**Background**
A rental firm lends crop sprayers to small farms by the day. Customers carry them in pickups, land them on rough ground and return them dirty. The firm wants an agricultural spraying quadcopter drone that survives this and is quickly put right at the depot.

**Goals**
- Carry 10 litres (10 kg) of liquid and spray at least 2 L/min, at up to 3.5 bar, without dripping once shut off.
- Hover for 10 minutes with a full tank on one battery pack, drawing no more than 3,200 W.
- Weigh 15 kg with its pack and an empty tank.
- Stow in a space of 800 x 800 x 800 mm with the propellers fitted. One person makes it ready without tools.
- Take liquid from a canister through an opening of at least 70 mm, with the pack in place.
- Give the pilot light and a view ahead at dusk, and warning of obstacles.
- Let the depot exchange an arm, a propeller or the landing gear with hand tools and no soldering of the main circuits.

**Constraints**
- It runs on the firm's own packs: 44.4 V, 16 Ah, 4 kg, 164 x 236 x 116 mm, with a 250 A plug in one long side. A pack is changed without tools.
- It takes flat fan spray tips with the 15 mm flange of ISO 8169.
- It lands with a full tank at three times its weight.
- It works outdoors in the wet, among drifting crop chemicals.
- Volume is 2,000 a year. The works cost without the pack should stay under 1,800 euros.

---

**What 25 kg in the air asks for**

The brief allows 15 kg of machine and 10 kg of liquid. My parts add up to 16.8 kg, and wiring to 0.5 kg, so I size everything for 27.3 kg, or 268 N. Each rotor then lifts 6.8 kg in hover. I want a little over twice that for gusts and climbing, so the arm's load case is 14.7 kg, or 144 N. The landing case is three times the weight: 803 N, or 201 N on each of four legs.

**Large rotors for ten minutes of hover**

Hover power falls as disc area grows. Four 762 mm propellers sweep 1.82 m². Ideal power at 268 N is 268 x √(268 / (2 x 1.225 x 1.82)) = 2.1 kW. With 65% of the battery's power reaching the air, that is 3.2 kW. Propellers of 610 mm would need about 3.5 kW even at 25 kg, so they fail. Rotors 700 mm from the centre leave 228 mm between neighbouring discs.

**Folding sideways, round the body**

Arms that fold down would swing each nozzle, which hangs about 270 mm below its arm, in under the tank, where the pump and its hoses hang. So the arms fold sideways about vertical pivots, 332 mm out along the arms. They turn 135.5 degrees, and each latches into the clip on the next hinge. The nozzles stay upright.

A plain latch pin would leave play that grows with use. Here a hand-turned sleeve, M52 x 2, slides over both hinge halves and draws them together on a 9 degree cone. It has 2 mm of travel to spare for wear. Peak thrust bends this joint with 144 N x 0.368 m = 53 N m. The hinge halves and sleeve are moulded in glass-filled nylon. Whether it bears that when wet, without creep or fatigue loosening the joint, is still to be worked out. At 8,000 of each a year the moulds pay, and milled aluminium would not suit the cost aim.

**Two tubes in one arm**

The outer tube is carbon, 40 x 37 mm. It weighs 112 g, against 165 g for aluminium of 1.2 mm wall. The inner tube is short, so carbon would save only about 30 g there. I use 7075-T6, 40 x 1.2 mm, which is cheaper and takes clamps and rivets well. Its worst place is the hose's 10 mm hole: 144 N x 508 mm / 1,378 mm³ = 53 MPa, or roughly 160 MPa at the hole's edge, against a yield of about 500 MPa. Its fatigue life there must be calculated too.

Each root sits in a die-cast clamp between two laser-cut aluminium plates. A key screw sets the arm's roll and length.

**Direct drive, with the controller on the arm**

Each rotor needs 2.5 N m at 2,600 rpm in hover and 5.4 N m at 3,800 rpm at peak. A 100 rpm/V outrunner gives 0.0955 N m/A, so 57 A makes the peak. Its rating of 2.5 N m leaves no reserve for ten minutes with a full tank, so its heat is to be measured, and a stronger motor fitted if it runs too hot. Two 6001 bearings carry the shaft; 144 N of thrust is small beside their static rating of about 2.4 kN.

A controller in the body would send three phase leads through every hinge and warm a crowded space. On the arm it needs two supply leads and a thin signal lead, and its finned lid lies in the downwash.

The blades fold on posts, and a top plate ties the posts against an estimated 1.9 kN from each blade. I choose glass-filled nylon over carbon-filled for cost. It is less stiff, so tracking and thrust need testing. The strength of the wet roots under that pull and the lift, flight after flight, has to be shown before release.

**Liquid below, battery above**

Tank and pack are stacked near the middle, because 10 kg of liquid well off centre would upset the trim as it drains. With the pack underneath, every leak would run onto it. So the pack lies on the tank, between two shoulders. The filler moves to a snout behind it, with a clear bore of 78 mm.

The tank is rotation moulded in HDPE with a 3 mm wall. The process suits 2,000 a year, gives the hollows for radar and supports, and forms blind pockets for the brass inserts. The floor falls at 19 degrees or more to a small flat sump round the outlet.

A bought 60 W diaphragm pump feeds four tips. They pass 4 x 0.57 = 2.28 L/min at 2.76 bar. That flow at 3.5 bar is only 13 W of hydraulic power. A spring-loaded diaphragm in each nozzle shuts off the drip. The drop rods hang in flexible TPU boots, which give when they are knocked.

**Legs for rough ground**

The legs are 20 x 1 mm tubes, splayed 18.7 degrees. At 201 N, bending at the socket's mouth is 201 x 165 mm / 270 mm³ = 123 MPa. Two rivet holes lie 9 mm inside the mouth. If the bond gave no help, their edges would see three times that, about 370 MPa. 6061-T6 yields at about 275 MPa, so the legs are 7075-T6, which yields at about 500 MPa. Aluminium also costs less than carbon. Nylon tees are bonded and riveted on, and rubber feet take the ground.

**Leads and hoses**

Two 25 mm² leads bring 72 A in hover to a heavy-copper distribution board. Two AWG12 leads, a signal lead and a 6 mm hose run inside each arm, with slack at the fold. The leads are potted in the controller housing, so that water in the tube stays out of it. Radar, flow meter and pump leads are tied along the legs.

**Building it and taking it apart**

The tank with its pump joins two finished side frames. Shell, lower plate and electronics follow, then clamps, arm roots and upper plate. The outer arms go on with their motors, and their leads are drawn through. Then come controllers, lids, nozzles, canopy and pack. The propellers are last, and the pack must be unplugged again for them.

To exchange an arm, the depot lifts the canopy, unplugs leads and hose, and takes out the pivot bolt. A side frame comes off by six leg bolts and two tank screws, once the pack is out and the frame's cable ties and hoses are undone. The accessory socket on the front left leg must first be cut free of its silicone and unsoldered from its two leads, which pass through a closed window in its holder.

**Check against the brief**

- Payload, 10 litres: the tank is estimated at 10.8 L; to be tested.
- Spray rate: not shown yet. 2 L/min needs 2.76 x (2 / 2.28)² = 2.1 bar at the tips; the pump's curve, less the losses on the way, is to be checked against it. Tightness at 3.5 bar and dripping: to be tested.
- Hover: 72 A x 44.4 V = 3,197 W, and 10 minutes use 12 of 16 Ah. There is almost no margin on power, and the 65% is a guess; to be tested. If it draws more, mass must come off or the propellers grow.
- Mass of 15 kg: missed, at 17.3 kg. Metal tubes and castings are part of the reason. Carbon inner tubes would save only 4 x 30 g = 0.12 kg of the 2.3 kg, so I ask the firm: may it weigh 17.3 kg, or may lighter legs, castings and motors cost more? Whether those can save the whole 2.3 kg, at the same strength and torque, is still to be added up.
- Stowage in 800 mm each way: met, within about 715 x 715 x 698 mm with the blades folded along the arms.
- Making ready without tools: met; each sleeve takes about eight turns.
- Filler: met, 78 mm against 70 mm.
- Light, view and warning: two headlamps, a camera and a radar are fitted; range to be tested.
- Depot exchange: met for whole arms, propellers and side frames. A single bent leg costs a side frame, the left frame's accessory socket must be soldered on again until its leads get a plug, and a controller must be unsoldered from its potted leads.
- Pack: met. It is unplugged, unstrapped, lifted 10 mm and drawn out forward.
- Spray tips: met; the cap holds the 15 mm flange.
- Landing: on both skids the legs hold by calculation; joints and sockets are to be tested. On one skid the load doubles, and the rivet holes' edges could see 740 MPa at the sockets and 540 MPa at the upper braces, so the legs' rivets at both must move to the legs' front and rear, where bending is least. The skids bend about 3.5 mm, or 7 mm on one, so the tees, 3 mm above the ground, will touch; feet of 44 mm instead of 32 mm would leave 9 mm. Neither change is in the model yet.
- Wet: to be tested. The controllers are gasketed, but the body is vented and must not be pressure washed, and varnish for the boards has yet to be specified.
- Crop chemicals: oil-based ones swell the tank caps' EPDM seals, which must become FKM like the nozzles'. The ASA, polycarbonate and hoses need a soak test.
- Cost: not costed; a priced parts list must be set against the 1,800 euros before release. Glass-filled blades, moulded hinges and aluminium inner tubes and legs serve it.

Two weak spots remain. A quadcopter cannot stay up on three rotors. The flight controller therefore keeps it inside a boundary set before take-off, at least 40 m clear of the pilot and bystanders, at no more than 6 m/s and 10 m above the lowest ground inside. From that height it falls for √(2 x 10 / 9.81) = 1.43 s and goes 8.6 m on. Before that it may need 6 m to react and 5 m to brake at a tilt of 20 degrees, and I allow 6 m of error in its position. With 1.1 m to the blade tips, that makes 26.7 m. The rest is for the push of the other three rotors, which the flight controller stops as soon as one is dead; how far they still drive the drone while they run down is to be tested before release.

And the drone itself has no stop button, since nobody should reach between turning propellers. The pilot's transmitter, which is supplied with it, has a guarded one that stops all four drives at once, in the air too. If the link is lost for 1 s, the flight controller stops the drives of a drone on the ground. A flying one it brakes, lands inside the boundary and then stops. The drives start again only when the pilot arms them, and the battery plug is pulled only once the propellers stand still.

**Lighter parts wait for the firm**

The model below has no lighter legs, castings or motors yet; the mass waits for the firm's answer.

design.py (build123d, millimetres) builds the pieces and their assembly, and ends with product, the parts list, where each made piece names the folder of its shop programs. Its other words: bodies: what moves as one, the first standing still; joins: how the copies of a body hold; joints: a tree, each at 0 in the pose drawn; stops: copies that meet at the end of a range; order: each copy with the way it comes from, and how far; show: about six seconds of the product at work; limbs: a latch, tab or flap that bends as part of its piece; carries: the load of its use; yearly: how many are made in a year; spec: the ratings, loads, sizes and flows of such a product; drives: what moves each axis; tools: tool points with their payload; balances: it walks, flies, swims or balances; harnesses: wires and cables with their ends, holds and runs, cut to length; tolerances: datums, sizes and fits that matter, by piece. Part 1 of 4:

FILE: design.py
"""Agricultural spraying quadcopter, 10 litres: four folding arms, direct-drive rotors and a nozzle under each. The nose points to -y."""
import functools
import math

from build123d import *


DRAFT, BORE_DRAFT, CAST_DRAFT, SHUT_OFF = 1, 0.6, 2, 3
CLEAR = {2.2: 2.5, 2.9: 3.3, 3: 3.4, 4: 4.5, 5: 5.5}  # clearance holes by screw
PILOT = {2.2: 1.75, 2.9: 2.3}  # holes for thread-forming screws
CLINCH = {3: (4.2, 6.3, 1.5), 4: (5.4, 7.9, 2)}  # self-clinching nuts: shank, body, height
M4_WASHER, M5_WASHER, WIDE_WASHER = (4.3, 9, 0.8), (5.3, 10, 1), (5.3, 15, 1)  # ISO 7089, and ISO 7093 M5
RIVET_D, RIVET_HOLE, RIVET_GRIP, THREAD_LEAD_IN = 3.2, 3.3, 4, 0.5
TUBE_WALL, ARM_WALL, CARBON_WALL, SOCKET_WALL, SLIP = 1, 1.2, 1.5, 3, 0.1

# Arms: x runs out along the arm from the middle of the body, z is measured from the tube's axis
ARM_Z, ARM_D, ROTOR_AT = 586, 40, 700
ARM_ANGLES = (225, 315, 45, 135)  # front right, front left, rear left, rear right
HANDS = (1, -1, 1, -1)  # 1 turns counter-clockwise, seen from above
INNER_TUBE, OUTER_TUBE = (82, 328), (335, 737)
HOSE_HOLE_AT, HOSE_WAY, HOSE_D = 192, 10, 6
KEY_HOLE = 4.2  # the key screw of the root clamp stands in this hole of the tube
CLAMP_AT, CLAMP_T, CLAMP_H, CLAMP_SLIT, CLAMP_BOLT, CLAMP_WEB, CLAMP_STOCK = (92, 145), 11, 26, 1.5, 25, 3, 1.4
SEAL_AT, SEAL_D, SEAL_L, SEAL_HOLE = 161, 53, 9, 46

# Folding joint, about the pivot's station
HINGE_AT, PIVOT_Y, PIVOT_D, PIVOT_CORE, FOLD = 332, -30, 5, 4.6, 135.5
SOCKET_FROM, SOCKET_RIVETS = -66, (-56, -27)
EAR_IN, EAR_OUT, EAR_FROM, EAR_REACH, KNUCKLE_R = 23, 29, -21, 38, 6.5
COLLAR_HALF, COLLAR_SIDE, CLIP_SCREW_Z, CLIP_T, CLIP_STOP, CLIP_REACH, CLIP_TOP = 8, 26, 15, 2.8, 1.5, 64, 23
TONGUE_Z, TONGUE_T, TONGUE_SKEW = -26, (2.6, 2.2), 5.5
CATCH_X, CATCH_D, HOOK_D, CATCH_DEPTH, HOOK_RAMP, THUMB_TAB, RELEASE = 41.5, 8, 5, 4, 30, (9, 7), 10  # the hook
SPIGOT_R, SPIGOT_END, SHELL_R, SHELL_END = 22.2, 71, 24.5, 54
CONE_R, CONE_L, CONE_ANGLE, TAKE_UP = 23.3, 6, 9, 2  # the sleeve seats on this cone, with travel to spare
LOCK_D, LOCK_PITCH, LOCK_FROM, LOCK_TO, LOCK_FLOOR = 52, 2, COLLAR_HALF + TAKE_UP, 25, 29  # M52 x 2
LOCK_RELIEF_R, LOCK_RELIEF_TO = 24.6, 12  # the thread runs out in a groove, which the sleeve passes over
GLUE_LINE, SPIGOT_RIBS, SPIGOT_RIB_W, SPIGOT_RIVETS, SPOT_FACE = 0.15, 8, 6, (32, 43), 7  # the outer tube lies on ribs, and is bonded between them and riveted
SLEEVE_D, SLEEVE_END, SLEEVE_FLUTES, SLEEVE_TRAVEL = 58, 76, 36, 48

# Speed controller, about the middle of its housing
ESC_AT, ESC_L, ESC_W, ESC_TOP, ESC_WALL = 582, 107, 45.6, 44, 2.2
LID_Z, LID_T, FIN_TOP, FINS, FIN_PITCH = 44.8, 2.2, 57, 9, 3.9
LID = (ESC_L - 1.5, ESC_W - 0.2, 3)
GASKET_WINDOW = [(s * x, s * y) for s in (1, -1) for x, y in ((44, -19), (44, -13), (49, -13), (49, 13), (44, 13), (44, 19))]
HUMP_X, HUMP_L, HUMP_W = -21.5, 38, 34
HOUSING_RIVET_X, HOUSING_BAND = -47, [(48, 6), (47.2, 16), (46.3, 23)]  # width and top of each step of the band
LID_SCREWS = [(x, y) for x in (-49, 49) for y in (-18, 18)]
ESC_BOARD_X, ESC_BOARD_W, ESC_BOARD_Z, BOARD_T = (-46, 40), 37, 38, 1.6
ESC_SCREWS = [(x, y) for x in (-42, 36) for y in (-14.5, 14.5)]
FET_X, FET_PAD, FET_H, PAD_T = 15, (26, 32), 2.3, 1.5
POWER_AT, SIGNAL_AT, TIP_LEADS_AT, PHASE_X, PHASE_PITCH = (-2, 0), (-43, 4), (-43, -6), 34.3, 11  # where the leads are soldered on
WELLS, WELL_TOP = [(POWER_AT, 10.5), (SIGNAL_AT, 4.5), (TIP_LEADS_AT, 4.5)], 26  # the leads are potted in these wells of the housing's floor
DUCT, DUCT_Z, DUCT_RISE, DUCT_END = (19, 12), 32, 1.2, 69

# Motor mount and motor, about the rotor's axis
MOUNT_FROM, MOUNT_TO, MOUNT_R, MOUNT_TOP = -64, 52, 21.8, 24
FLANGE_HALF, FLANGE_T, FLANGE_L, SADDLE_HALF = 32, 3, 64, 16
JAW_FROM, JAW_TO, JAW_HALF, JAW_SLIT, FOOT_HALF, FOOT_Z, FOOT_T = -48, 20, 6, 2, 17, -38, 4.5
JAW_SCREWS, JAW_SCREW_Z = (-40, -14, 12), -28
BAND_SLOTS, BAND_SLOT_W, BAND_FLOOR = (-49, -23, 1, 27), 2, 17
MOUNT_RIVETS, MOUNT_VENT_X = (-36, 14), 43
MOTOR_SCREWS = [(x, y) for x in (-15, 15) for y in (-27, 27)]
MOTOR_D, BASE_TOP, RING_FROM, RING_TO, RING_BORE, BELL_UNDER, BELL_RIM, BELL_TOP = 94, 38, 38.8, 70, 91, 69.5, 73, 76
RING_SEAT, RING_PRESS, SHAFT_PRESS, BEARING_SLIP = 4, 0.09, 0.05, 0.012  # length and interference of the ring on the cap; the shaft is tight in the cap, and g5 in the bearings
BELL_VENTS, BELL_VENT_AT, BELL_VENT_D, BELL_VENT_Z, BELL_VENT_H = 14, 53, 20, 70.7, 1.6
BELL_POCKET, BELL_POCKET_TOP = (19.5, 43.5), 72.5  # radii and floor of the hollow under the bell's cap
STATOR_D, STATOR_H, STATOR_Z, STATOR_BORE, SLOTS, POLES, AIR_GAP = 81, 20, 45, 36, 36, 42, 0.5
BELL_BOSS, WAVE_WASHER, WAVE_FITTED = 66, (12.2, 18, 0.2), 0.8  # the wave washer, 1.4 free, preloads the bearings with 25 N
SHAFT_D, BEARING_D, BEARING_W, COLUMN_TOP = 12, 28, 8, 68  # bearing 6001-2RS C3
BEARING_Z = (28, BELL_BOSS - WAVE_FITTED - BEARING_W)
BEARING_SEAT = BEARING_D - 0.02  # N7
BORE_GROOVE, BORE_GROOVE_W, BORE_CLIP_T = 29.4, 1.3, 1.2  # circlip DIN 472 28 x 1.2
BASE_RINGS, BASE_RING_W, BASE_RING_R = (27.5, 30.5), 0.9, 46.3
BASE_FLOOR, BASE_BOSS_TOP, BASE_WINDOW = 26.5, 31, [(24, -19), (35, -23), (42, 0), (35, 23), (24, 19)]
LEAD_HOLES, LEAD_HOLE, LEAD_GROMMET_L = (-7, 0, 7), 5.5, 7  # ways for the motor's three leads
LEAD_BORE, BUNG_L, BUNG_LEAD_IN, BUNG_SQUEEZE = 3.2, 4, 1.5, 0.4  # the grommet is tight on the AWG14 leads, 3.66 across, and its bung on each side of the duct
SPACER_PLAY, SPACER_WALL = 0.2, 1.9
CIRCLIP_GROOVE, SHAFT_END, SHAFT_BORE, SPIGOT_D, SPIGOT_H = 11.5, 25, 6, 16, 2.5  # circlip DIN 471 12 x 1
LENS_D, LENS_L, LENS_FLUTES, TIP_BOARD_D = 44, 17, 12, 34

# Propeller
PROP_R, BLADE_PIVOT, BLADE_Z, ROOT_D, ROOT_H, POST_D, WASHER_T = 381, 36, 95, 20, 14, 10, 2
HUB_D, HUB_T, HUB_PCD, STOP_X, TOP_PLATE_T = 42, 5, 31, 21, 4
TENON_D, TENON_H, DISC_SPRING, DISC_FITTED = 8, 2.5, (10.2, 20, 0.5), 0.8  # disc spring DIN 2093 C 20, 1.15 free
SEAT_Z, TOP_PLATE_Z = BLADE_Z - ROOT_H / 2 - WASHER_T - DISC_FITTED, BLADE_Z + ROOT_H / 2 + WASHER_T
BLADE_LEAD, BLADE_LAG = 108.1, 107.3  # how far a blade folds forward and back
BLADE_RISE, BLADE_CAMBER, TIP_CLIP = 5, 0.06, 4
BLADE_ROWS = [
    (42, 7, -7, 4.6, 0), (56, 13, -13, 5.4, 4), (75, 22, -23, 5.6, 8), (95, 24, -32, 5.4, 10.5), (118, 24, -37, 5, 12),
    (160, 22, -35, 4.5, 13), (220, 19, -29, 3.7, 12), (300, 15.5, -24, 2.9, 9.3), (PROP_R, 12, -19, 2.2, 7.3)]

# Nozzle drop; the valve, cap and tip are measured from the valve's axis
DROP_X, BOOT_FLANGE, BOOT_FLANGE_T, BOOT_SCREW, BOOT_END = -2, 34, 4, 12, -116
ROD_D, ROD_TOP, ROD_END, VALVE_Z, ROD_SCREW_X, ROD_SCREW_Z = 16, -72, -203, -218, -15, -196
VALVE_THREAD, VALVE_FROM, VALVE_FACE, VALVE_CAP_D, VALVE_CAP_END = 24, 12, 19, 32, 37
DIAPHRAGM_T, PLUNGER_T, SPRING_D, SPRING_WIRE, SPRING_L, SPRING_FREE = 1, 1.5, 8, 0.8, 13, 19
VALVE_SEAT = VALVE_FACE + 0.85 * DIAPHRAGM_T  # the cap squeezes the diaphragm's rim
STEM_D, NOZZLE_PITCH, OUTLET_END, OUTLET_GRIP, NOZZLE_CAP_D = 18, 1.5, -42, 10, 27
TIP_FLANGE, TIP_FLANGE_T, TIP_D, TIP_FLATS = 15, 2, 11, 8  # flat fan tip to ISO 8169
LUG, LUG_R, LUG_TOP, BAYONET_TURN, BAYONET_RAMP = (4.4, 3), 10.8, -36, 70, 9  # bayonet of the nozzle's cap
STUD_L, PUSH_IN_D, PUSH_IN_H, O_RING, O_RING_GROOVE = 4.5, 10.4, 18, (5, 1), (7.7, 0.75)  # push-in fitting M5 for 6 mm hose
ROD_KEY_Z, ROD_KEY_D = -90, 5

# Body
OUTLINE = [(61, -169), (141, -89), (124, -10), (141, 89), (65, 165)]  # half of the canopy's rim
OUTLINE_Z, CANOPY_WALL, BODY_DRAFT = 630, 2.2, 2
CANOPY_ROWS = [  # y, crown height, then (x, z) of the panel's crease, the ridge and its foot, and the height at x = 160
    (-176, 628, (52, 626), (108, 630), (122, 622), 612), (-128, 648, (52, 644), (102, 649), (116, 638), 626),
    (-70, 665, (52, 660), (94, 659), (111, 641), 631), (10, 677, (50, 672), (82, 665), (102, 643), 622),
    (80, 672, (46, 668), (74, 658), (93, 641), 621), (130, 655, (42, 652), (68, 645), (84, 635), 618),
    (172, 634, (38, 632), (62, 629), (78, 625), 613)]
SKIRT = [(-168, 587), (-130, 616), (-88, 616), (-10, 603), (88, 615), (130, 615), (164, 603)]  # y, z of the lower edge
CANOPY_SCREWS = [(s * x, y, z) for x, y, z in ((49, -148, 635), (121, -62, 635), (125, 73, 629)) for s in (-1, 1)]
RIM_Z, FLOOR_Z, SHELL_WALL, SHELL_INSET, SHELL_BEVEL = 618, 540, 2, 2.4, 7
VENTS, VENT_PITCH, VENT_Z, VENT = 8, 9, 558, (3.4, 17)
PLATE_T = 1.5
LOWER_PLATE_Z, UPPER_PLATE_Z = ARM_Z - CLAMP_H - PLATE_T, ARM_Z + CLAMP_H
DECK_Z = UPPER_PLATE_Z + PLATE_T
GROMMETS, GROMMET_HOLE = [(92, 0), (-92, 0)], 30
AERIAL_AT, AERIAL_STUD, AERIAL_STUD_L, AERIAL_KNEE, AERIAL_L = (97, 107), 6, 6.5, 16, 80  # one behind each rear leg
PDB_X, PDB_W, PDB_Z = (-78, 102), 68, LOWER_PLATE_Z + 8
PDB_SCREWS = [(x, y) for x in (-62, 62) for y in (-29, 29)]
ARM_SOCKETS, PDB_MAIN, PDB_OUTLET = [(-32, -16), (32, -16), (32, 16), (-32, 16)], (94.5, 0), (83.5, 0)
MAIN_PADS, POWER_PADS = (14, 7.4), (8.8, 3)  # pitch and hole of the solder eyes for heavy leads
PUMP_SOCKET, PMU_SOCKET = (-70, 8), (-70, -8)
FC, FC_PAD_SIZE, FC_PAD = (40, 54, 15), (36, 48), 3
GASKET_EDGES, GASKET_T = [(0.7, 8.5), (5, 5)], 3  # inset and corner radius of the canopy gasket's two edges
PMU, PMU_Y, RECEIVER, RECEIVER_Y, GNSS_D, GNSS_H, GNSS_Y = (36, 46, 14), -105, (50, 36, 13), -112, 50, 14, 112

# Headlamp unit: z runs forward from its back plate
LAMP_Y, LAMP_Z, LAMP_W, LAMP_H, LAMP_DEPTH, LAMP_WALL, LAMP_X, LAMP_LENS_D = -174, 605, 98, 32, 21, 2, 33, 18
LAMP_CASE_SCREW, LAMP_FOOT_X, LAMP_FOOT_Z, NOSE_PAD_Y, NOSE_PAD_T, LAMP_BOARD_Z = 18, 20, 577, -166.5, 3.8, 6

# Landing gear: a leg's z runs up its tube from the skid's axis
SKID_X, SKID_Z, SKID_L, LEG_Y, LEG_D, SPLAY = 289, 16, 494, 67, 20, 18.7
LEG_FROM, LEG_TO, BRACE_AT, BRACE_D = 12.5, 548, (150, 380), 16
TEE_HALF, TEE_BRANCH, TEE_RIVET = 20, 36, 27
LEG_SOCKET_FROM, LEG_SOCKET_RIVET, LEG_FLANGE_T, LEG_SOCKET_STOCK = 516, 525, 4, 1.2
LEG_SCREWS = [(104, -19), (104, 19), (85, 0)]  # x, and y from the leg
LEG_SPACER_D = 7
FOOT_D, FOOT_L = 32, 62
OUTLET_AT, OUTLET_REACH, OUTLET_COLLAR = 502, 50, 13  # accessory socket on the front left leg

# Tank, battery and spray circuit
TANK_WALL, TANK_TOP, TANK_BELT, TANK_KEEL, TANK_BED, TANK_EDGE, TANK_CREASE = 3, 406, 350, 232, 392, 12, 5
SUMP_Y, SUMP_HALF, FRONT_FALL, REAR_FALL = -10, 28, 19, 23  # the floor falls to the outlet from all sides
TANK_FACETS = [  # a point and the outward normal; each has its mirror image
    ((151, 0, TANK_BELT), (56, 0, 10)), ((151, 0, TANK_BELT), (118, 0, -89)), ((0, -166, TANK_BELT), (0, -56, 8)), ((0, -166, TANK_BELT), (0, -80, -10)),
    ((151, -138, TANK_BELT), (28, -42, 16)), ((151, -138, TANK_BELT), (28, -42, -13)),
    *(((0, SUMP_Y + s * SUMP_HALF, TANK_KEEL), (0, s * math.tan(math.radians(fall)), -1)) for s, fall in ((-1, FRONT_FALL), (1, REAR_FALL)))]
TANK_TAIL, TAIL_R = [(190, 100), (58, 165), (58, 282)], 30  # half of the rear in plan: it narrows to a snout for the filler
BED_W, RADAR_BAY = 184, (96, -153, 380)  # the bay's width, back and ceiling
TAB_X, TAB_W, TAB_T, TAB_FROM, TAB_RIVET, LEDGE_Z = 134, 22, 4, 326, 340, 352  # the tank rests on a bracket on each leg
FILLER_Y, FILLER_D, FILLER_TOP, DRAIN_D, DRAIN_END, CAP_GRIP, CAP_SEAL = 224, 90, 416, 40, TANK_KEEL - 20, 12, 1.6
NECKS = [(FILLER_Y, FILLER_D, TANK_BED, 1), (SUMP_Y, DRAIN_D, TANK_KEEL, -1)]  # the last number: which way the mouth looks
NECK_PITCH, NECK_WALL, NECK_STEP, NECK_FLANGE, NECK_FLANGE_T = 2, 6, 3, 4, 2
PIPE_D, PIPE_PITCH, PORT_BOSS = 13.16, 1.337, CAP_SEAL + 8  # G1/4
RING_SEAL_PLAY, RING_SEAL_W, RING_SEAL_T = 0.6, 5, 2
INSERTS = {4: (5, 6), 5: (6, 10)}  # brass inserts by thread: outside and length
TRAY_Z, TRAY_T, TRAY_LIP, TRAY_FLARE, BEND_R = 395, 1.5, 10, 70, 1.5
TRAY_SCREWS = [(x, y) for x in (-42, 42) for y in (-80, 70)]
BATTERY, BATTERY_Y, BUMPER, STRAP_Y, STRAP_W, STRAP_T = (164, 236, 116), -6, 3, 14, 38, 1.5
PLUG_Y, PLUG_Z, PLUG_BODY, PLUG_NOSE, PLUG_DEPTH = -90, 449, (22, 44, 32), (16, 36, 4), 7
PUMP, PUMP_Y, PUMP_FOOT_Y, PUMP_SEAT, PUMP_SPACER, PORT_Y, PORT_Z = (76, 123, 52), 84, 68, 238, (4.3, 8, 20), 128, 208
PUMP_SCREWS = [(x, PUMP_FOOT_Y + y) for y in (-24, 24) for x in (-32, 32)]  # the rear pair hangs on spacers
FILTER_AT, METER_AT, SPLIT_AT = (-96, 50), (12, 200), (-62, 200)
FITTING_HALF, FITTING_PITCH, TEE_PORT, ELBOW_DROP, ELBOW_REACH, ELBOW_TURN = 26, 11, 22, 17.5, 30, 30
FITTING_SCREWS = [*((FILTER_AT[0], FILTER_AT[1] + s * FITTING_PITCH) for s in (-1, 1)), *((METER_AT[0] + s * FITTING_PITCH, METER_AT[1]) for s in (-1, 1)), SPLIT_AT]
HOSE_BORES = {6: 4, 8: 5, 12: 8}
HANG_Z = PUMP_SEAT - PLATE_T
PORT_DROP = PORT_Z - HANG_Z
LEG_TEE_X, LEG_TEE_AT, HOSE_CLIP_X, HOSE_CLIP_AT = 22, 526, 19, 518.7
RADAR, RADAR_Z, RADAR_BACK, RADAR_SEAT, RADAR_BRACKET_W, RADAR_BRACKET_H, RADAR_FOOT_L = (70, 20, 78), 337, -165, 284, 60, 83, 42
RADAR_FEET, RADAR_SCREWS = [(-20, -130), (20, -130)], [(-22, RADAR_Z), (22, RADAR_Z)]

CUT = Mode.SUBTRACT
UP, DOWN, FRONT, BACK = [0, 0, 1], [0, 0, -1], [0, -1, 0], [0, 1, 0]
UNLOCKED = 360 * SLEEVE_TRAVEL / LOCK_PITCH
ALONG_X, ALONG_Y = Plane.YZ, Plane(origin=(0, 0, 0), x_dir=(1, 0, 0), z_dir=(0, 1, 0))
ARMS = [Rot(0, 0, angle) * Pos(0, 0, ARM_Z) for angle in ARM_ANGLES]
SIDES = [Rot(0, 0, angle) * Pos(SKID_X, 0, SKID_Z) * Rot(0, -SPLAY, 0) for angle in (0, 180)]


def spot(place, *point):
    """A point of a placed piece, in the product's frame."""
    return [round(v, 3) for v in (place * Pos(*point)).position]


def way(place, *vector):
    """A direction of a placed piece, in the product's frame."""
    return [round(v, 6) for v in (place * Pos(*vector)).position - place.position]


def lean(length, angle=DRAFT):
    return length * math.tan(math.radians(angle))


CLAMP_BOLTS = [spot(arm, x, s * CLAMP_BOLT, 0)[:2] for arm in ARMS for x in CLAMP_AT for s in (-1, 1)]
LEG_BOLTS = [(s * x, s * (leg + y)) for s in (1, -1) for leg in (-LEG_Y, LEG_Y) for x, y in LEG_SCREWS]
KEY_SCREWS = [spot(arm, CLAMP_AT[0], 0, 0)[:2] for arm in ARMS]
TAB_SCREWS = [(s * TAB_X, s * y) for s in (1, -1) for y in (-LEG_Y, LEG_Y)]
PUMP_SEATS = [(x, y, PUMP_SEAT + PUMP_SPACER[2] * (y > PUMP_FOOT_Y)) for x, y in PUMP_SCREWS]
TANK_INSERTS = [(*p, TRAY_Z, 1) for p in TRAY_SCREWS] + [(*p, -1) for p in PUMP_SEATS] + [(*p, RADAR_SEAT, -1) for p in RADAR_FEET]  # the last number: which way the mouth looks
TAB_INSERTS = [(*p, LEDGE_Z, -1) for p in TAB_SCREWS]
HINGE_RIVETS = [Pos(x, 0, 0) * Rot(turn, 0, 0) for x in SOCKET_RIVETS for turn in (-90, 0, 90)]
FLANKS = [Rot(turn, 0, 0) for turn in (-90, 90)]  # z looks to +y and to -y
SPIGOT_SEAT = ARM_D / 2 - CARBON_WALL + RIVET_GRIP
AERIALS = [Pos(s * AERIAL_AT[0], AERIAL_AT[1], FLOOR_Z) * Rot(0, 0, 90 - 90 * s) for s in (1, -1)]
CATCH_AT = tuple(spot(Pos(-HINGE_AT, 0) * Rot(0, 0, 90) * Pos(HINGE_AT, PIVOT_Y) * Rot(0, 0, -FOLD), ROTOR_AT + CATCH_X - HINGE_AT, -PIVOT_Y, 0)[:2])  # under the next arm, folded
BOOT_SCREWS = [(x, y) for x in (-BOOT_SCREW, BOOT_SCREW) for y in (-BOOT_SCREW, BOOT_SCREW)]
HUB_SCREWS = [(HUB_PCD / 2 * math.cos(math.radians(a)), HUB_PCD / 2 * math.sin(math.radians(a))) for a in (60, 120, 240, 300)]


# Features that many pieces share; each works on the part that is being built

def outline(points, r=0):
    """A face inside the points, with its corners rounded."""
    turn = sum(a[0] * b[1] - a[1] * b[0] for a, b in zip(points, points[1:] + points[:1]))
    face = Face(Wire.make_polygon([(*p, 0) for p in (points if turn > 0 else points[::-1])]))
    return face.fillet_2d(r, face.vertices()) if r else face


def oblong(w, h, r=0, x=0, y=0):
    return outline([(x - w / 2, y - h / 2), (x + w / 2, y - h / 2), (x + w / 2, y + h / 2), (x - w / 2, y + h / 2)], r)


def pad(face, start, end, draft=0, plane=Plane.XY, mode=Mode.ADD):
    """Extrudes a face from one level of the plane to another; it narrows by the draft on its way."""
    solid = Solid.extrude(face, (0, 0, end - start))
    if draft:
        sides = [f for f in solid.faces() if abs(f.normal_at().Z) < 0.5]
        solid = solid.draft(sides, Plane.XY, math.copysign(1, end - start) * draft)
    add(solid.moved(plane.location * Pos(0, 0, start)), mode=mode)


def turned(profile, plane=Plane.XY, mode=Mode.ADD, arc=360, start=0):
    """Revolves a profile of (radius, height) about the plane's normal."""
    section = outline(list(profile)).moved(Rot(0, 0, start) * Plane.XZ.location)
    add(Solid.revolve(section, arc, Axis.Z).moved(plane.location), mode=mode)


def peg(d, start, end, draft=0, plane=Plane.XY, mode=Mode.ADD):
    """A round boss along the plane's normal; it narrows by the draft on its way."""
    turned([(0, start), (d / 2, start), (d / 2 - lean(abs(end - start), draft), end), (0, end)], plane, mode)


def bore(d, start, end, draft=0, plane=Plane.XY):
    """A round hole; it widens by the draft on its way."""
    peg(d, start, end, -draft, plane, CUT)


def tube(d, start, end, plane=Plane.XY, wall=TUBE_WALL):
    turned([(d / 2 - wall, start), (d / 2, start), (d / 2, end), (d / 2 - wall, end)], plane)


# Body

def plan_corners(inset):
    """The corners of the body's outline, drawn in by inset."""
    corners = [Vector(x, y) for x, y in OUTLINE] + [Vector(-x, y) for x, y in OUTLINE[::-1]]
    points = []
    for a, b, c in zip(corners[-1:] + corners, corners, corners[1:] + corners[:1]):
        n, m = (Vector(0, 0, 1).cross(edge.normalized()) for edge in (b - a, c - b))
        p = b + (n + m) * (inset / (1 + n.dot(m)))
        points.append((p.X, p.Y))
    return points


def body_plan(inset, r=6):
    return outline(plan_corners(inset), r)


@functools.cache
def canopy_body(wall):
    """The canopy as a full solid, or the room that lies a wall's thickness inside it."""
    sections = []
    for y, crown, crease, ridge, foot, edge in CANOPY_ROWS:
        half = [(crease[0], crease[1] - wall), (ridge[0] - wall / 2, ridge[1] - wall), (foot[0] - wall / 2, foot[1] - wall), (160, edge - wall), (160, 560)]
        right, left = ([(s * x, y, z) for x, z in half] for s in (1, -1))
        sections.append(Wire([Edge.make_three_point_arc(left[0], (0, y, crown - wall), right[0]), *Wire.make_polygon(right + left[::-1], close=False).edges()]))
    low = 580 - wall
    with BuildPart() as solid:
        add(Solid.make_loft(sections))
        pad(body_plan(wall - lean(OUTLINE_Z - low, BODY_DRAFT), 10 - wall), low, 690, BODY_DRAFT, mode=Mode.INTERSECT)
    return solid.part


def under_skirt(reach=200):
    return outline([(-reach, SKIRT[0][1]), *SKIRT, (reach, SKIRT[-1][1]), (reach, 500), (-reach, 500)])


def make_canopy():
    with BuildPart() as canopy:
        add(canopy_body(0))
        add(canopy_body(CANOPY_WALL), mode=CUT)
        pad(under_skirt(), -200, 200, plane=ALONG_X, mode=CUT)
        with BuildPart():  # pillars down to the upper plate
            with Locations(*[(x, y) for x, y, _ in CANOPY_SCREWS]):
                peg(7.4, DECK_Z, 660, -BORE_DRAFT)
            with Locations(*CANOPY_SCREWS):
                turned([(0, -4), (3.5, -4), (5, -1.5), (5.3, 15), (0, 15)])
            add(canopy_body(CANOPY_WALL / 2), mode=Mode.INTERSECT)
        with Locations(*CANOPY_SCREWS):
            bore(CLEAR[3] + 0.2, 1, -30, BORE_DRAFT)
            bore(6.8, 0, 15, DRAFT)
    return canopy.part


@functools.cache
def shell_body(wall):
    """The lower shell as a full solid, or the room inside it."""
    knee = FLOOR_Z + SHELL_BEVEL + 0.4 * wall
    inset = SHELL_INSET + wall + lean(RIM_Z - knee, BODY_DRAFT)
    levels = [(RIM_Z, SHELL_INSET + wall), (knee, inset), (FLOOR_Z + wall, inset + knee - FLOOR_Z - wall)]
    return Solid.make_loft([body_plan(i, 8 - wall).outer_wire().moved(Pos(0, 0, z)) for z, i in levels], ruled=True)


def shell_moulding():
    with BuildPart() as shell:
        add(shell_body(0))
        with Locations(*ARMS):
            peg(SEAL_D + 1, SEAL_AT - 6, SEAL_AT, 3, ALONG_X)  # seats of the root seals
        for arm, side in zip(ARMS, (1, -1)):
            with Locations(arm):
                pad(oblong(30, 36, 2, side * 59, -18), SEAL_AT - 6, SEAL_AT - 0.5, 10, ALONG_X)  # cheek panels
        pad(oblong(56, 13, 2, 0, LAMP_FOOT_Z), -NOSE_PAD_Y - 3, -NOSE_PAD_Y, 5, Plane.XZ)
        add(shell_body(SHELL_WALL), mode=CUT)
        for s in (-1, 1):  # upright seats for the lamp's nuts
            pad(oblong(10, 24, 0, s * LAMP_FOOT_X, LAMP_FOOT_Z - 6), -NOSE_PAD_Y - NOSE_PAD_T, -NOSE_PAD_Y - 2.5, plane=Plane.XZ)
        with Locations(*LEG_BOLTS):  # pillars round the leg bolts' spacers
            peg(LEG_SPACER_D + 4.6, FLOOR_Z + 1, LOWER_PLATE_Z, DRAFT)
            bore(LEG_SPACER_D + 0.2, FLOOR_Z - 1, LOWER_PLATE_Z + 1, BORE_DRAFT)
        with Locations(*ARMS):
            bore(SEAL_HOLE, SEAL_AT - 8, SEAL_AT + 1, DRAFT, ALONG_X)
        for angle, s in zip(ARM_ANGLES, (-1, 1)):  # the vents slant toward the nearer arm
            with Locations(*[Pos(s * VENT_PITCH * (k + 0.5), NOSE_PAD_Y + 2, VENT_Z) * Rot(0, 0, angle) for k in range(VENTS // 2)]):
                pad(oblong(*VENT, 1), 5, -7, DRAFT, ALONG_X, CUT)
        with BuildPart(mode=CUT):  # way for the lamp's leads
            pad(oblong(40, 8, 0, 0, LAMP_FOOT_Z), 170, 158, DRAFT, Plane.XZ)
            pad(outline([(-15, -168), (15, -168), (6, -160), (-6, -160)]), FLOOR_Z, RIM_Z, mode=Mode.INTERSECT)
        with Locations(*GROMMETS):
            bore(GROMMET_HOLE, FLOOR_Z - 1, FLOOR_Z + 4)
        with Locations(*AERIALS):
            bore(AERIAL_STUD + 0.5, -1, 4)
    return shell.part


def make_lower_shell():
    with BuildPart() as shell:
        add(shell_moulding())
        with Locations((-LAMP_FOOT_X, 0, LAMP_FOOT_Z), (LAMP_FOOT_X, 0, LAMP_FOOT_Z)):
            bore(CLEAR[3], NOSE_PAD_Y, NOSE_PAD_Y + 8, plane=ALONG_Y)
    return shell.part


def make_canopy_gasket():
    with BuildPart() as gasket:
        pad(body_plan(*GASKET_EDGES[0]), 0, GASKET_T)
        pad(body_plan(*GASKET_EDGES[1]), 0, GASKET_T, mode=CUT)
    return gasket.part


def make_lower_plate():
    with BuildPart() as plate:
        with BuildSketch():
            add(body_plan(8.5))
            with Locations(*map(tuple, CLAMP_BOLTS), *LEG_BOLTS):
                Circle(CLINCH[4][0] / 2, mode=CUT)
            with Locations(*PDB_SCREWS):
                Circle(CLINCH[3][0] / 2, mode=CUT)
            with Locations(*GROMMETS):
                RectangleRounded(30, 50, 8, mode=CUT)
            with Locations((0, 0), (0, 105)):
                RectangleRounded(76, 64, 12, mode=CUT)
        extrude(amount=PLATE_T)
    return plate.part


def make_upper_plate():
    with BuildPart() as plate:
        with BuildSketch():
            add(body_plan(6))
            with Locations(*map(tuple, CLAMP_BOLTS + KEY_SCREWS)):
                Circle(CLEAR[4] / 2, mode=CUT)
            with Locations(*[(x, y) for x, y, _ in CANOPY_SCREWS]):
                Circle(CLINCH[3][0] / 2, mode=CUT)
            half = [(36, -74), (90, -20), (90, 20), (36, 74)]
            add(outline(half + [(-x, -y) for x, y in half], 10), mode=CUT)  # the arms are plugged in through this opening
            with Locations((0, -148)):
                SlotOverall(50, 14, mode=CUT)
        extrude(amount=PLATE_T)
    return plate.part


def root_clamp_casting():
    """Two slit collars between pillars that space the plates; the web between them turns the arm's moment into shear along the plates."""
    with BuildPart() as clamp:
        peg(ARM_D + 5, CLAMP_AT[0] - CLAMP_T, CLAMP_AT[1] + CLAMP_T, plane=ALONG_X)
        with BuildPart(mode=Mode.INTERSECT):
            for x in CLAMP_AT:
                for end in (-CLAMP_H, CLAMP_H):
                    pad(oblong(CLAMP_T, 2 * CLAMP_BOLT, 0, x), 0, end, DRAFT)
        for end in (-CLAMP_H, CLAMP_H):
            pad(oblong(CLAMP_AT[1] - CLAMP_AT[0], CLAMP_WEB, 0, sum(CLAMP_AT) / 2, -CLAMP_BOLT), 0, end, 1.5)
            for x in CLAMP_AT:
                pad(oblong(3, 2 * CLAMP_BOLT + 10, 0, x), 0, end, DRAFT)
                with Locations((x, -CLAMP_BOLT), (x, CLAMP_BOLT)):
                    peg(9.6, 0, end, DRAFT)
                    bore(CLEAR[4], 0, end, BORE_DRAFT)
        with Locations((CLAMP_AT[0], 0)):
            peg(9.4, ARM_D / 2, CLAMP_H, 3)  # boss of the key screw, which sets the arm's roll and length
        for x, s in zip(CLAMP_AT, (-1, 1)):
            bore(ARM_D - CLAMP_STOCK, x - s * CLAMP_T, x + s * CLAMP_T, BORE_DRAFT, ALONG_X)
            pad(oblong(2 * CLAMP_T, 20, 0, x, CLAMP_BOLT), -CLAMP_SLIT / 2, CLAMP_SLIT / 2, mode=CUT)
    return clamp.part


def make_root_clamp():
    with BuildPart() as clamp:
        add(root_clamp_casting())
        bore(ARM_D, CLAMP_AT[0] - CLAMP_T, CLAMP_AT[1] + CLAMP_T, plane=ALONG_X)
        with Locations((CLAMP_AT[0], 0)):
            bore(4, 0, CLAMP_H)
    return clamp.part


def make_root_seal():
    r, hole = ARM_D / 2 - 0.5, SEAL_HOLE / 2 + 0.3
    with BuildPart() as seal:
        turned([(r, -5), (hole - 1, -5), (hole, -4), (hole, 0), (SEAL_D / 2, 0), (SEAL_D / 2 - 0.2, 5), (SEAL_D / 2 - 2, 6), (r + 3, SEAL_L), (r + 0.6, SEAL_L), (r, SEAL_L - 1)], ALONG_X)
    return seal.part


def lamp_face(inset):
    """The headlamp's outline: two round ends and a raised middle."""
    with BuildSketch() as face:
        SlotOverall(LAMP_W - 2 * inset, LAMP_H - 2 * inset)
        add(outline([(-36 + inset, 6), (36 - inset, 6), (23 - inset / 2, 21 - inset), (-23 + inset / 2, 21 - inset)]))
    return face.face()


def make_lamp_case():
    front = LAMP_DEPTH - LAMP_WALL
    with BuildPart() as case:
        pad(lamp_face(0), 0, LAMP_DEPTH, 2)
        fillet(case.edges().group_by(Axis.Z)[-1], 1.5)
        pad(lamp_face(LAMP_WALL), 0, front, 2, mode=CUT)
        with Locations((-LAMP_X, 0), (LAMP_X, 0)):
            turned([(0, front), (12, front), (11.4, LAMP_DEPTH + 1), (0, LAMP_DEPTH + 1)])
            bore(LAMP_LENS_D + 0.2, front, LAMP_DEPTH + 2, DRAFT)
        bore(14.3, front, LAMP_DEPTH + 1, DRAFT)
        with Locations((-LAMP_CASE_SCREW, 0), (LAMP_CASE_SCREW, 0)):
            peg(6.2, front, LAMP_BOARD_Z + BOARD_T, DRAFT)
            bore(PILOT[2.9] - 0.2, front - 0.5, 0, BORE_DRAFT)
        pad(oblong(20, 8, 0, 0, -LAMP_H / 2), 0, 6, 5, mode=CUT)  # notch for the leads
    return case.part


def make_lamp_bracket():
    foot, back = LAMP_FOOT_Z - LAMP_Z, LAMP_Y - NOSE_PAD_Y
    with BuildPart() as bracket:
        with BuildSketch():
            add(lamp_face(0))
            with Locations((-LAMP_FOOT_X, foot + 10), (LAMP_FOOT_X, foot + 10)):
                SlotOverall(34, 14, rotation=90)
        extrude(amount=-2.5)
        with Locations((-LAMP_FOOT_X, foot), (LAMP_FOOT_X, foot)):
            peg(8.4, -2.5, back, DRAFT)
            bore(CLEAR[3], 0, back, BORE_DRAFT)
        with Locations((-LAMP_CASE_SCREW, 0), (LAMP_CASE_SCREW, 0)):  # these press the board on the case's bosses
            peg(10, 0, LAMP_BOARD_Z, DRAFT)
            bore(6.2, LAMP_BOARD_Z - 2, -2.5, DRAFT)
            bore(CLEAR[2.9], 0, LAMP_BOARD_Z)
    return bracket.part


def make_lamp_board():
    with BuildPart() as board:
        with BuildSketch():
            RectangleRounded(86, 22, 7)
            with Locations((-LAMP_CASE_SCREW, 0), (LAMP_CASE_SCREW, 0)):
                Circle(1.6, mode=CUT)
            with Locations((0, -10)):
                SlotOverall(20, 10, rotation=90, mode=CUT)
        extrude(amount=BOARD_T)
    return board.part


def make_lamp_lens():
    front = LAMP_DEPTH - LAMP_WALL
    with BuildPart() as lens:
        turned([(0, front - 7), (4, front - 7), (9, front - 1.5), (10.2, front - 1.5), (10.2, front), (LAMP_LENS_D / 2, front), (LAMP_LENS_D / 2, LAMP_DEPTH + 1.5), (0, LAMP_DEPTH + 1.5)])
        fillet(lens.edges().sort_by(Axis.Z)[-1], 1)
    return lens.part


def make_camera():
    front = LAMP_DEPTH - LAMP_WALL
    with BuildPart() as camera:
        pad(oblong(19, 19, 2), front - 9, front)
        turned([(0, front), (7, front), (7, front + 9), (6, front + 10), (4.5, front + 10), (4, front + 9), (0, front + 9.5)])
    return camera.part


def make_distribution_board():
    with BuildPart() as board:
        pad(oblong(PDB_X[1] - PDB_X[0], PDB_W, 4, sum(PDB_X) / 2), 0, BOARD_T)
        with Locations(*PDB_SCREWS):
            Hole(1.6)
        for at, (pitch, d) in ((PDB_MAIN, MAIN_PADS), (PDB_OUTLET, POWER_PADS)):
            with Locations(at), GridLocations(0, pitch, 1, 2):
                Hole(d / 2)
    return board.part


def cased(size):
    """A bought module in its case, standing on z = 0"""
    with BuildPart() as module:
        pad(oblong(*size[:2], 3), 0, size[2])
        chamfer(module.edges().group_by(Axis.Z)[-1], 1)
    return module.part


def make_flight_controller():
    return cased(FC)


def make_power_module():
    return cased(PMU)


def make_radio_receiver():
    return cased(RECEIVER)


def make_aerial():
    """Hangs from z = 0 on its stud, and leans out like the leg."""
    with BuildPart() as aerial:
        turned([(0, AERIAL_STUD_L), (AERIAL_STUD / 2, AERIAL_STUD_L), (AERIAL_STUD / 2, 0), (5.5, 0), (4.5, -AERIAL_KNEE), (0, -AERIAL_KNEE)])
        with Locations(Pos(0, 0, -AERIAL_KNEE) * Rot(0, -SPLAY, 0)):
            Sphere(5.5)
            peg(9, 0, -AERIAL_L, DRAFT)
    return aerial.part


def make_satellite_receiver():
    with BuildPart() as puck:
        peg(GNSS_D, 0, GNSS_H)
        fillet(puck.edges().sort_by(Axis.Z)[-1], 5)
    return puck.part


def make_damping_pad():
    with BuildPart() as foam:
        pad(oblong(*FC_PAD_SIZE, 3), 0, FC_PAD)
    return foam.part


def make_grommet():
    r = GROMMET_HOLE / 2
    with BuildPart() as grommet:
        turned([(r - 3, -1), (r - 2, -2), (r + 2.5, -2), (r + 2.5, 0), (r, 0), (r, SHELL_WALL), (r + 2.5, SHELL_WALL), (r + 2.5, SHELL_WALL + 2), (r - 2, SHELL_WALL + 2), (r - 3, SHELL_WALL + 1)])
    return grommet.part


# Arms and folding joints

def make_inner_tube():
    with BuildPart() as arm:
        tube(ARM_D, INNER_TUBE[0] - HINGE_AT, INNER_TUBE[1] - HINGE_AT, ALONG_X, ARM_WALL)
        with Locations(*HINGE_RIVETS):
            bore(RIVET_HOLE, 0, ARM_D)
        with Locations((HOSE_HOLE_AT - HINGE_AT, 0)):
            bore(HOSE_WAY, 0, -ARM_D)
        with Locations((CLAMP_AT[0] - HINGE_AT, 0)):
            bore(KEY_HOLE, 0, ARM_D)
    return arm.part


def make_arm_grommet():
    """It bends to the tube's wall."""
    with BuildPart() as grommet:
        peg(HOSE_WAY + 4, 0, -ARM_D)
        with BuildPart(mode=CUT):
            tube(ARM_D, -HOSE_WAY, HOSE_WAY, ALONG_X, ARM_WALL)
        peg(HOSE_WAY, 0, -ARM_D)
        bore(HOSE_WAY - 2, 0, -ARM_D)
        with BuildPart(mode=Mode.INTERSECT):
            tube(ARM_D + 2, -HOSE_WAY, HOSE_WAY, ALONG_X, ARM_WALL + 2)
    return grommet.part


def make_outer_tube():
    with BuildPart() as arm:
        tube(ARM_D, OUTER_TUBE[0] - HINGE_AT, OUTER_TUBE[1] - HINGE_AT, ALONG_X, CARBON_WALL)
        for (x, y), d in WELLS:
            with Locations((ESC_AT + x - HINGE_AT, y)):
                bore(d + 2, 0, ARM_D)
        with Locations(*[(x, 0) for x in SPIGOT_RIVETS]):
            bore(RIVET_HOLE, 0, -ARM_D, plane=ALONG_Y)
        with Locations((ESC_AT + HOUSING_RIVET_X - HINGE_AT, 0), *[(ROTOR_AT + x - HINGE_AT, 0) for x in MOUNT_RIVETS]):
            bore(RIVET_HOLE, -ARM_D, ARM_D, plane=ALONG_Y)  # all rivet holes lie in one plane, which sets the motor upright
        pad(oblong(26, 11, 5, ROTOR_AT + DROP_X - 7 - HINGE_AT), 0, -ARM_D, mode=CUT)  # the hose turns down here
    return arm.part


def seating_cone(beyond=0):
    return [(CONE_R + lean(back, CONE_ANGLE), SHELL_END - back) for back in (CONE_L + beyond, -beyond)]


def half_shell(root, start, arc):
    """Half of the cone that the lock sleeve draws shut."""
    turned(root + [(SHELL_R, LOCK_TO + 1.5), *seating_cone(), (SPIGOT_R - 1, SHELL_END + 0.2)], ALONG_X, arc=arc, start=start)


def inner_hinge_moulding():
    socket_r, floor = ARM_D / 2 + SOCKET_WALL, INNER_TUBE[1] - HINGE_AT
    ear = outline([(EAR_FROM, -EAR_REACH), (COLLAR_HALF, -EAR_REACH), (COLLAR_HALF, 5), (-COLLAR_HALF, 5), (-COLLAR_HALF, -4), (EAR_FROM, -17)], 4)
    windows = [[(-18.5, -35.5), (-7.5, -35.5), (-7.5, -31), (-18.5, -28)], [(-18.5, -25.5), (-7, -28.5), (-5.5, -26), (-15, -15.5), (-18.5, -19)],
               [(-13, -13.5), (-3.6, -24), (-1.5, -23), (-4.5, -6)], [(1, -23), (5.5, -24), (5.5, -6), (-2, -6)], [(-5.5, -3.5), (5.5, -3.5), (5.5, 3), (-5.5, 3)]]
    with BuildPart() as hinge:
        pad(oblong(2 * COLLAR_HALF, 2 * EAR_OUT - 1), 0, COLLAR_SIDE, DRAFT, ALONG_Y)  # collar
        for s in (1, -1):
            pad(outline([(6, s * EAR_OUT), (COLLAR_SIDE + 1, s * 20), (COLLAR_SIDE + 1, s * 40), (6, s * 40)]), -20, 20, plane=ALONG_X, mode=CUT)
            for z, high in ((25, 14), (8, 7)):
                pad(oblong(9, high, 1, 0, s * z), COLLAR_SIDE, 6.5, DRAFT, ALONG_Y, CUT)
            pad(ear, s * (EAR_IN - 1), s * EAR_OUT, DRAFT)
            pad(oblong(14, 20, 0, EAR_FROM + 7.3, -10), s * (EAR_IN - 1), s * (EAR_IN + 1.2))
        gap = [(0, EAR_IN - 0.3), (-2 * EAR_REACH, EAR_IN + 0.45)]
        pad(outline(gap + [(y, -z) for y, z in gap[::-1]]), EAR_FROM - 1, COLLAR_HALF + 1, plane=ALONG_X, mode=CUT)  # the fork opens with draft
        for x, reach in ((-19, 33), (-14.3, 35), (-9.6, 35), (-2, 22.5)):
            pad(oblong(2.8, 2 * EAR_IN + 2, 0, x), 0, reach, BORE_DRAFT, Plane.XZ)  # ribs between the ears
        turned([(0, SOCKET_FROM), (socket_r - 0.5, SOCKET_FROM), (socket_r, SOCKET_FROM + 0.5), (socket_r, -0.8), (0, -0.3)], ALONG_X)
        half_shell([(ARM_D / 2 - 3, -2), (SHELL_R, -2)], -89, 178)
        bore(2 * SPIGOT_R + SLIP, -0.3, SHELL_END + 1, plane=ALONG_X)  # bed of the outer half
        bore(ARM_D + SLIP, floor, SOCKET_FROM, BORE_DRAFT, ALONG_X)
        bore(ARM_D - 4, 0, floor - 1, BORE_DRAFT, ALONG_X)
        with Locations(*HINGE_RIVETS):
            bore(RIVET_HOLE, 10, ARM_D)
        with Locations((sum(SOCKET_RIVETS) / 2, 0)):
            peg(13, socket_r - 2, socket_r + 1.5, 3)
        for s in (1, -1):
            for window in windows:
                pad(outline(window, 0.7), s * EAR_OUT, s * (EAR_IN + 2.2), DRAFT, mode=CUT)
            with Locations((0, PIVOT_Y)):
                bore(PIVOT_CORE, s * (EAR_IN - 1), s * EAR_OUT)
            with Locations((0, 0, s * CLIP_SCREW_Z)):
                bore(PILOT[2.9], COLLAR_SIDE - 7.3, COLLAR_SIDE, plane=ALONG_Y)
    return hinge.part


def make_inner_hinge():
    with BuildPart() as hinge:
        add(inner_hinge_moulding())
        with Locations((0, PIVOT_Y)):
            bore(PIVOT_D + SLIP, -EAR_OUT, EAR_OUT)
    return hinge.part


def outer_hinge_moulding():
    floor, barrel, rib = OUTER_TUBE[0] - HINGE_AT, KNUCKLE_R - 1.25, KNUCKLE_R + 0.6
    web = lambda r: outline([(1, 0), (r + 0.5, 0), (r, PIVOT_Y), (-0.5, PIVOT_Y + r - 0.1), (1, PIVOT_Y + r + 0.2)])
    with BuildPart() as hinge:
        pad(web(rib), -20, 20)
        with Locations((0, PIVOT_Y)):
            peg(2 * rib, -20, 20)
        for k in range(-2, 3):  # grooves between six ribs
            pad(oblong(20, 4, 0, 0, 7.2 * k), 8 - PIVOT_Y, 0, BORE_DRAFT, Plane.XZ, CUT)
        pad(web(barrel), -20, 20)
        with Locations((0, PIVOT_Y)):
            peg(2 * barrel, -EAR_IN + 0.1, EAR_IN - 0.7)  # knuckle; a thrust washer lies on it
        turned([(0, 0.1), (SPIGOT_R, 0.5), (SPIGOT_R, SPIGOT_END - 0.5), (SPIGOT_R - 0.5, SPIGOT_END), (0, SPIGOT_END)], ALONG_X)
        relief = [(SPIGOT_R - 1, COLLAR_HALF + 0.3), (LOCK_RELIEF_R, COLLAR_HALF + 0.8), (LOCK_RELIEF_R, LOCK_RELIEF_TO)]
        half_shell(relief + [(LOCK_D / 2, LOCK_RELIEF_TO + 0.8), (LOCK_D / 2, LOCK_TO)], 90, 180)  # this half bears the thread
        with Locations(*[(x, 0) for x in SPIGOT_RIVETS]):
            bore(SPOT_FACE, -SPIGOT_SEAT, -LOCK_D / 2, 3, ALONG_Y)  # the rivets' heads lie under the sleeve
        with BuildPart(mode=CUT):  # the epoxy keys into the drafted flutes between the ribs
            peg(ARM_D + 2 * GLUE_LINE, floor, SPIGOT_END, -0.5, ALONG_X)
            with Locations(*[Rot(360 * k / SPIGOT_RIBS, 0, 0) for k in range(SPIGOT_RIBS)]):
                pad(oblong(10, SPIGOT_RIB_W, 0, ARM_D / 2), floor, SPIGOT_END, BORE_DRAFT, ALONG_X, CUT)
        bore(ARM_D + SLIP, floor, SPIGOT_END, plane=ALONG_X)
        turned([(0, -1), (ARM_D / 2 + 0.5, -1), (ARM_D / 2 - 1.8, 1.3), (ARM_D / 2 - 1.8, floor), (0, floor)], ALONG_X, CUT)  # bell mouth for the leads
        with Locations((0, PIVOT_Y)):
            bore(PIVOT_D + SLIP, -EAR_IN, EAR_IN)
    return hinge.part


def make_outer_hinge():
    with BuildPart() as hinge:
        add(outer_hinge_moulding())
        with Locations(*[(x, 0) for x in SPIGOT_RIVETS]):
            bore(RIVET_HOLE, 0, -ARM_D, plane=ALONG_Y)
    return hinge.part

def make_lock_sleeve():
    r, grip_end, neck = SLEEVE_D / 2, SHELL_END + 2, SLEEVE_END - 7
    with BuildPart() as sleeve:
        turned([(LOCK_D / 2 + THREAD_LEAD_IN, LOCK_FROM), (r + 0.3, LOCK_FROM), (r - 1, grip_end), (r - 3.6, neck), (r - 3.8, SLEEVE_END - 1), (r - 4.8, SLEEVE_END),
                (ARM_D / 2 + 0.4, SLEEVE_END), (ARM_D / 2 + 0.5, SPIGOT_END + TAKE_UP), (SPIGOT_R + 0.15, SPIGOT_END + TAKE_UP), (SPIGOT_R + 0.3, neck - 4),
                *seating_cone(1.2)[::-1], (SHELL_R + 0.15, LOCK_FLOOR), (LOCK_D / 2, LOCK_FLOOR), (LOCK_D / 2, LOCK_FROM + THREAD_LEAD_IN)], ALONG_X)
        with Locations(*[Rot(360 * (k + 0.5) / SLEEVE_FLUTES, 0, 0) * Pos(LOCK_FROM + 3, 0, r + 0.7) * Rot(0, 1.6, 0) for k in range(SLEEVE_FLUTES)]):
            bore(2.8, 0, grip_end - LOCK_FROM + 4, 0.3, ALONG_X)
    return sleeve.part


def under_tongue():
    """What lies below the clip's tongue and thumb tab, in y and z."""
    return outline([(-20, TONGUE_Z), (CLIP_REACH, TONGUE_Z), (CLIP_REACH + THUMB_TAB[0], TONGUE_Z - THUMB_TAB[1]), (120, TONGUE_Z - THUMB_TAB[1]), (120, -80), (-20, -80)])


def make_stowage_clip():
    """When the next arm is folded, its round motor mount presses the hook's ramp down, its tip lands on the plate's rib, and the hook springs into a hole under the mount.
    The hook's back is square: it lets go only when the thumb tab is pressed down."""
    half, front, end = COLLAR_HALF - 0.5, COLLAR_SIDE + CLIP_T, CLIP_REACH + THUMB_TAB[0]
    with BuildPart() as clip:
        pad(outline([(-half, front - 2), (COLLAR_HALF, front - 2), (TONGUE_SKEW + half, end), (TONGUE_SKEW - half, end)], 1.5), TONGUE_Z - THUMB_TAB[1] - 1, TONGUE_Z + 6, DRAFT)
        slope = [(front - 2, TONGUE_Z + 6.2), (front + 1.2, TONGUE_Z + TONGUE_T[0]), (CLIP_REACH + 0.8, TONGUE_Z + TONGUE_T[1]), (end + 0.8, TONGUE_Z + TONGUE_T[1] - THUMB_TAB[1]), (end + 0.8, TONGUE_Z + 9)]
        for side in (outline(slope), under_tongue()):
            pad(side, -20, 20, plane=ALONG_X, mode=CUT)
        pad(oblong(2 * COLLAR_HALF, CLIP_T, 0, 0, front - CLIP_T / 2), TONGUE_Z, CLIP_TOP)
        for s in (1, -1):
            pad(oblong(4, 2 * CLIP_T, 0, s * (COLLAR_HALF + 2), COLLAR_SIDE), TONGUE_Z, CLIP_TOP, -BORE_DRAFT, mode=CUT)
        with BuildPart():
            with Locations(CATCH_AT):
                turned([(0, TONGUE_Z + 2), (HOOK_D / 2 + 0.9, TONGUE_Z + 2), (HOOK_D / 2, TONGUE_Z + 3), (HOOK_D / 2 - 0.06, CATCH_DEPTH - MOUNT_R), (0, CATCH_DEPTH - MOUNT_R)])
            split(bisect_by=Plane(Pos(*CATCH_AT, CATCH_DEPTH - MOUNT_R) * Rot(0, 0, 180 - FOLD) * Pos(-1.5, 0) * Rot(0, HOOK_RAMP, 0)), keep=Keep.BOTTOM)
        with Locations(CATCH_AT):
            bore(2, -MOUNT_R - 0.5, TONGUE_Z, 2)
        with Locations((0, 0, CLIP_SCREW_Z), (0, 0, -CLIP_SCREW_Z)):
            bore(CLEAR[2.9], COLLAR_SIDE, front, plane=ALONG_Y)
        pad(oblong(2.4, 2 * CLIP_TOP, 0.5, half - 1, 1.5), front, front + CLIP_STOP, DRAFT, ALONG_Y)
        with Locations((INNER_TUBE[1] - HINGE_AT, 0)):
            bore(5, COLLAR_SIDE + 0.6, COLLAR_SIDE, 10, ALONG_Y)  # room for the hinge's gate mark
    return clip.part


# Speed controller

def housing_room(mode=Mode.ADD):
    pad(oblong(ESC_L - 2.5 - 2 * ESC_WALL, ESC_W - 0.6 - 2 * ESC_WALL, 2), ESC_TOP, 12, BORE_DRAFT, mode=mode)


def housing_moulding():
    half, r = ESC_L / 2, ESC_W / 2
    with BuildPart() as housing:
        pad(oblong(ESC_L - 1, ESC_W + 0.4, 3), 0, ESC_TOP, DRAFT)
        pad(oblong(DUCT[0] + 5, DUCT[1] + 2 * ESC_WALL, 3, 0, DUCT_Z + DUCT_RISE), half - 3, DUCT_END, DRAFT, ALONG_X)  # duct for the motor's leads
        for width, top in HOUSING_BAND:
            pad(oblong(7.4, width, 0.6, HOUSING_RIVET_X), 0, top, DRAFT)
        housing_room(CUT)
        with Locations(*LID_SCREWS):
            peg(4.6, ESC_TOP, 10, -BORE_DRAFT)
            bore(PILOT[2.2], ESC_TOP - 8, ESC_TOP)
        with Locations(*ESC_SCREWS):
            peg(5, ESC_BOARD_Z, 10, -BORE_DRAFT)
            bore(PILOT[2.2], ESC_BOARD_Z - 8.6, ESC_BOARD_Z)
        turned([(0, -half), (r + 0.6, -half), (r + 1.2, -half + 0.6), (r + 1.2, -half + 10), (r, -half + 11), (r, half), (0, half)], ALONG_X)
        for at, d in WELLS:
            with Locations(at):
                peg(d + 4, WELL_TOP, 16, -DRAFT)
                bore(d, 16, WELL_TOP, DRAFT)
        for end in (-half, half):
            bore(ARM_D + SLIP, 0, end, BORE_DRAFT, ALONG_X)
        pad(oblong(*DUCT, 2, 0, DUCT_Z + DUCT_RISE), DUCT_END, half - 6, BORE_DRAFT, ALONG_X, CUT)
    return housing.part


def make_controller_housing():
    with BuildPart() as housing:
        add(housing_moulding())
        with Locations((HOUSING_RIVET_X, 0)):
            bore(RIVET_HOLE, -ESC_W, ESC_W, plane=ALONG_Y)
    return housing.part


def make_controller_lid():
    top = LID_Z + LID_T
    with BuildPart() as lid:
        for k in range(FINS):
            pad(oblong(ESC_L - 17, 1.9, 0, 0, (k - (FINS - 1) / 2) * FIN_PITCH), top - 0.5, FIN_TOP, CAST_DRAFT)
        crest = [(-ESC_L / 2 + 6, top), (HUMP_X - HUMP_L / 2, FIN_TOP - 1), (0, FIN_TOP - 3), (ESC_L / 2 - 15, FIN_TOP - 3), (ESC_L / 2 - 6, top)]
        pad(outline(crest + [(ESC_L / 2, 70), (-ESC_L / 2, 70)]), -ESC_W, ESC_W, plane=Plane.XZ, mode=CUT)
        pad(oblong(*LID), LID_Z, top, CAST_DRAFT)
        pad(oblong(HUMP_L + 2, HUMP_W + 2, 3, HUMP_X), top, FIN_TOP, 6)  # hump over the capacitors
        pad(oblong(HUMP_L - 2, HUMP_W - 2, 2.5, HUMP_X), LID_Z, FIN_TOP - 2, 6, mode=CUT)
        pad(oblong(FET_PAD[0] + 1, FET_PAD[1] + 1, 2, FET_X), LID_Z, ESC_BOARD_Z + BOARD_T + FET_H + 0.8 * PAD_T, 5)  # this land squeezes the pad on the transistors
        with Locations(*LID_SCREWS):
            bore(CLEAR[2.2] + 0.1, top, LID_Z, 4)
    return lid.part


def make_lid_gasket():
    with BuildPart() as gasket:
        pad(oblong(*LID), 0, 1)
        pad(outline(GASKET_WINDOW, 1.5), 0, 1, mode=CUT)
        with Locations(*LID_SCREWS):
            Hole(CLEAR[2.2] / 2)
    return gasket.part


def make_thermal_pad():
    with BuildPart() as filler:
        pad(oblong(*FET_PAD, 1.5, FET_X), 0, PAD_T)
    return filler.part


def make_controller_board():
    with BuildPart() as board:
        pad(oblong(ESC_BOARD_X[1] - ESC_BOARD_X[0], ESC_BOARD_W, 3, sum(ESC_BOARD_X) / 2), 0, BOARD_T)
        with Locations(*ESC_SCREWS):
            Hole(CLEAR[2.2] / 2)
        with Locations(POWER_AT), GridLocations(0, POWER_PADS[0], 1, 2):
            Hole(POWER_PADS[1] / 2)
    return board.part


# Motor mount, tip lamp and motor

def mount_section():
    """The extrusion: a ring with a flange for the motor above and a footed rib below, which is slit into two jaws."""
    with BuildSketch() as section:
        Circle(MOUNT_R)
        add(oblong(2 * FLANGE_HALF, FLANGE_T, 1, 0, MOUNT_TOP - FLANGE_T / 2))
        add(oblong(2 * SADDLE_HALF - 4, 10, 0, 0, MOUNT_TOP - 6))
        add(oblong(2 * JAW_HALF, -FOOT_Z - 1, 0, 0, FOOT_Z / 2))
        add(oblong(2 * FOOT_HALF, FOOT_T, 1, 0, FOOT_Z + FOOT_T / 2))
        Circle(ARM_D / 2 + SLIP, mode=CUT)
        for r in (ARM_D / 2 + SLIP, MOUNT_R):  # the slots between the bands run out in flutes
            with GridLocations(2 * BAND_FLOOR, 2 * math.sqrt(r ** 2 - BAND_FLOOR ** 2), 2, 2):
                Circle(0.6, mode=CUT)
    return section.face()
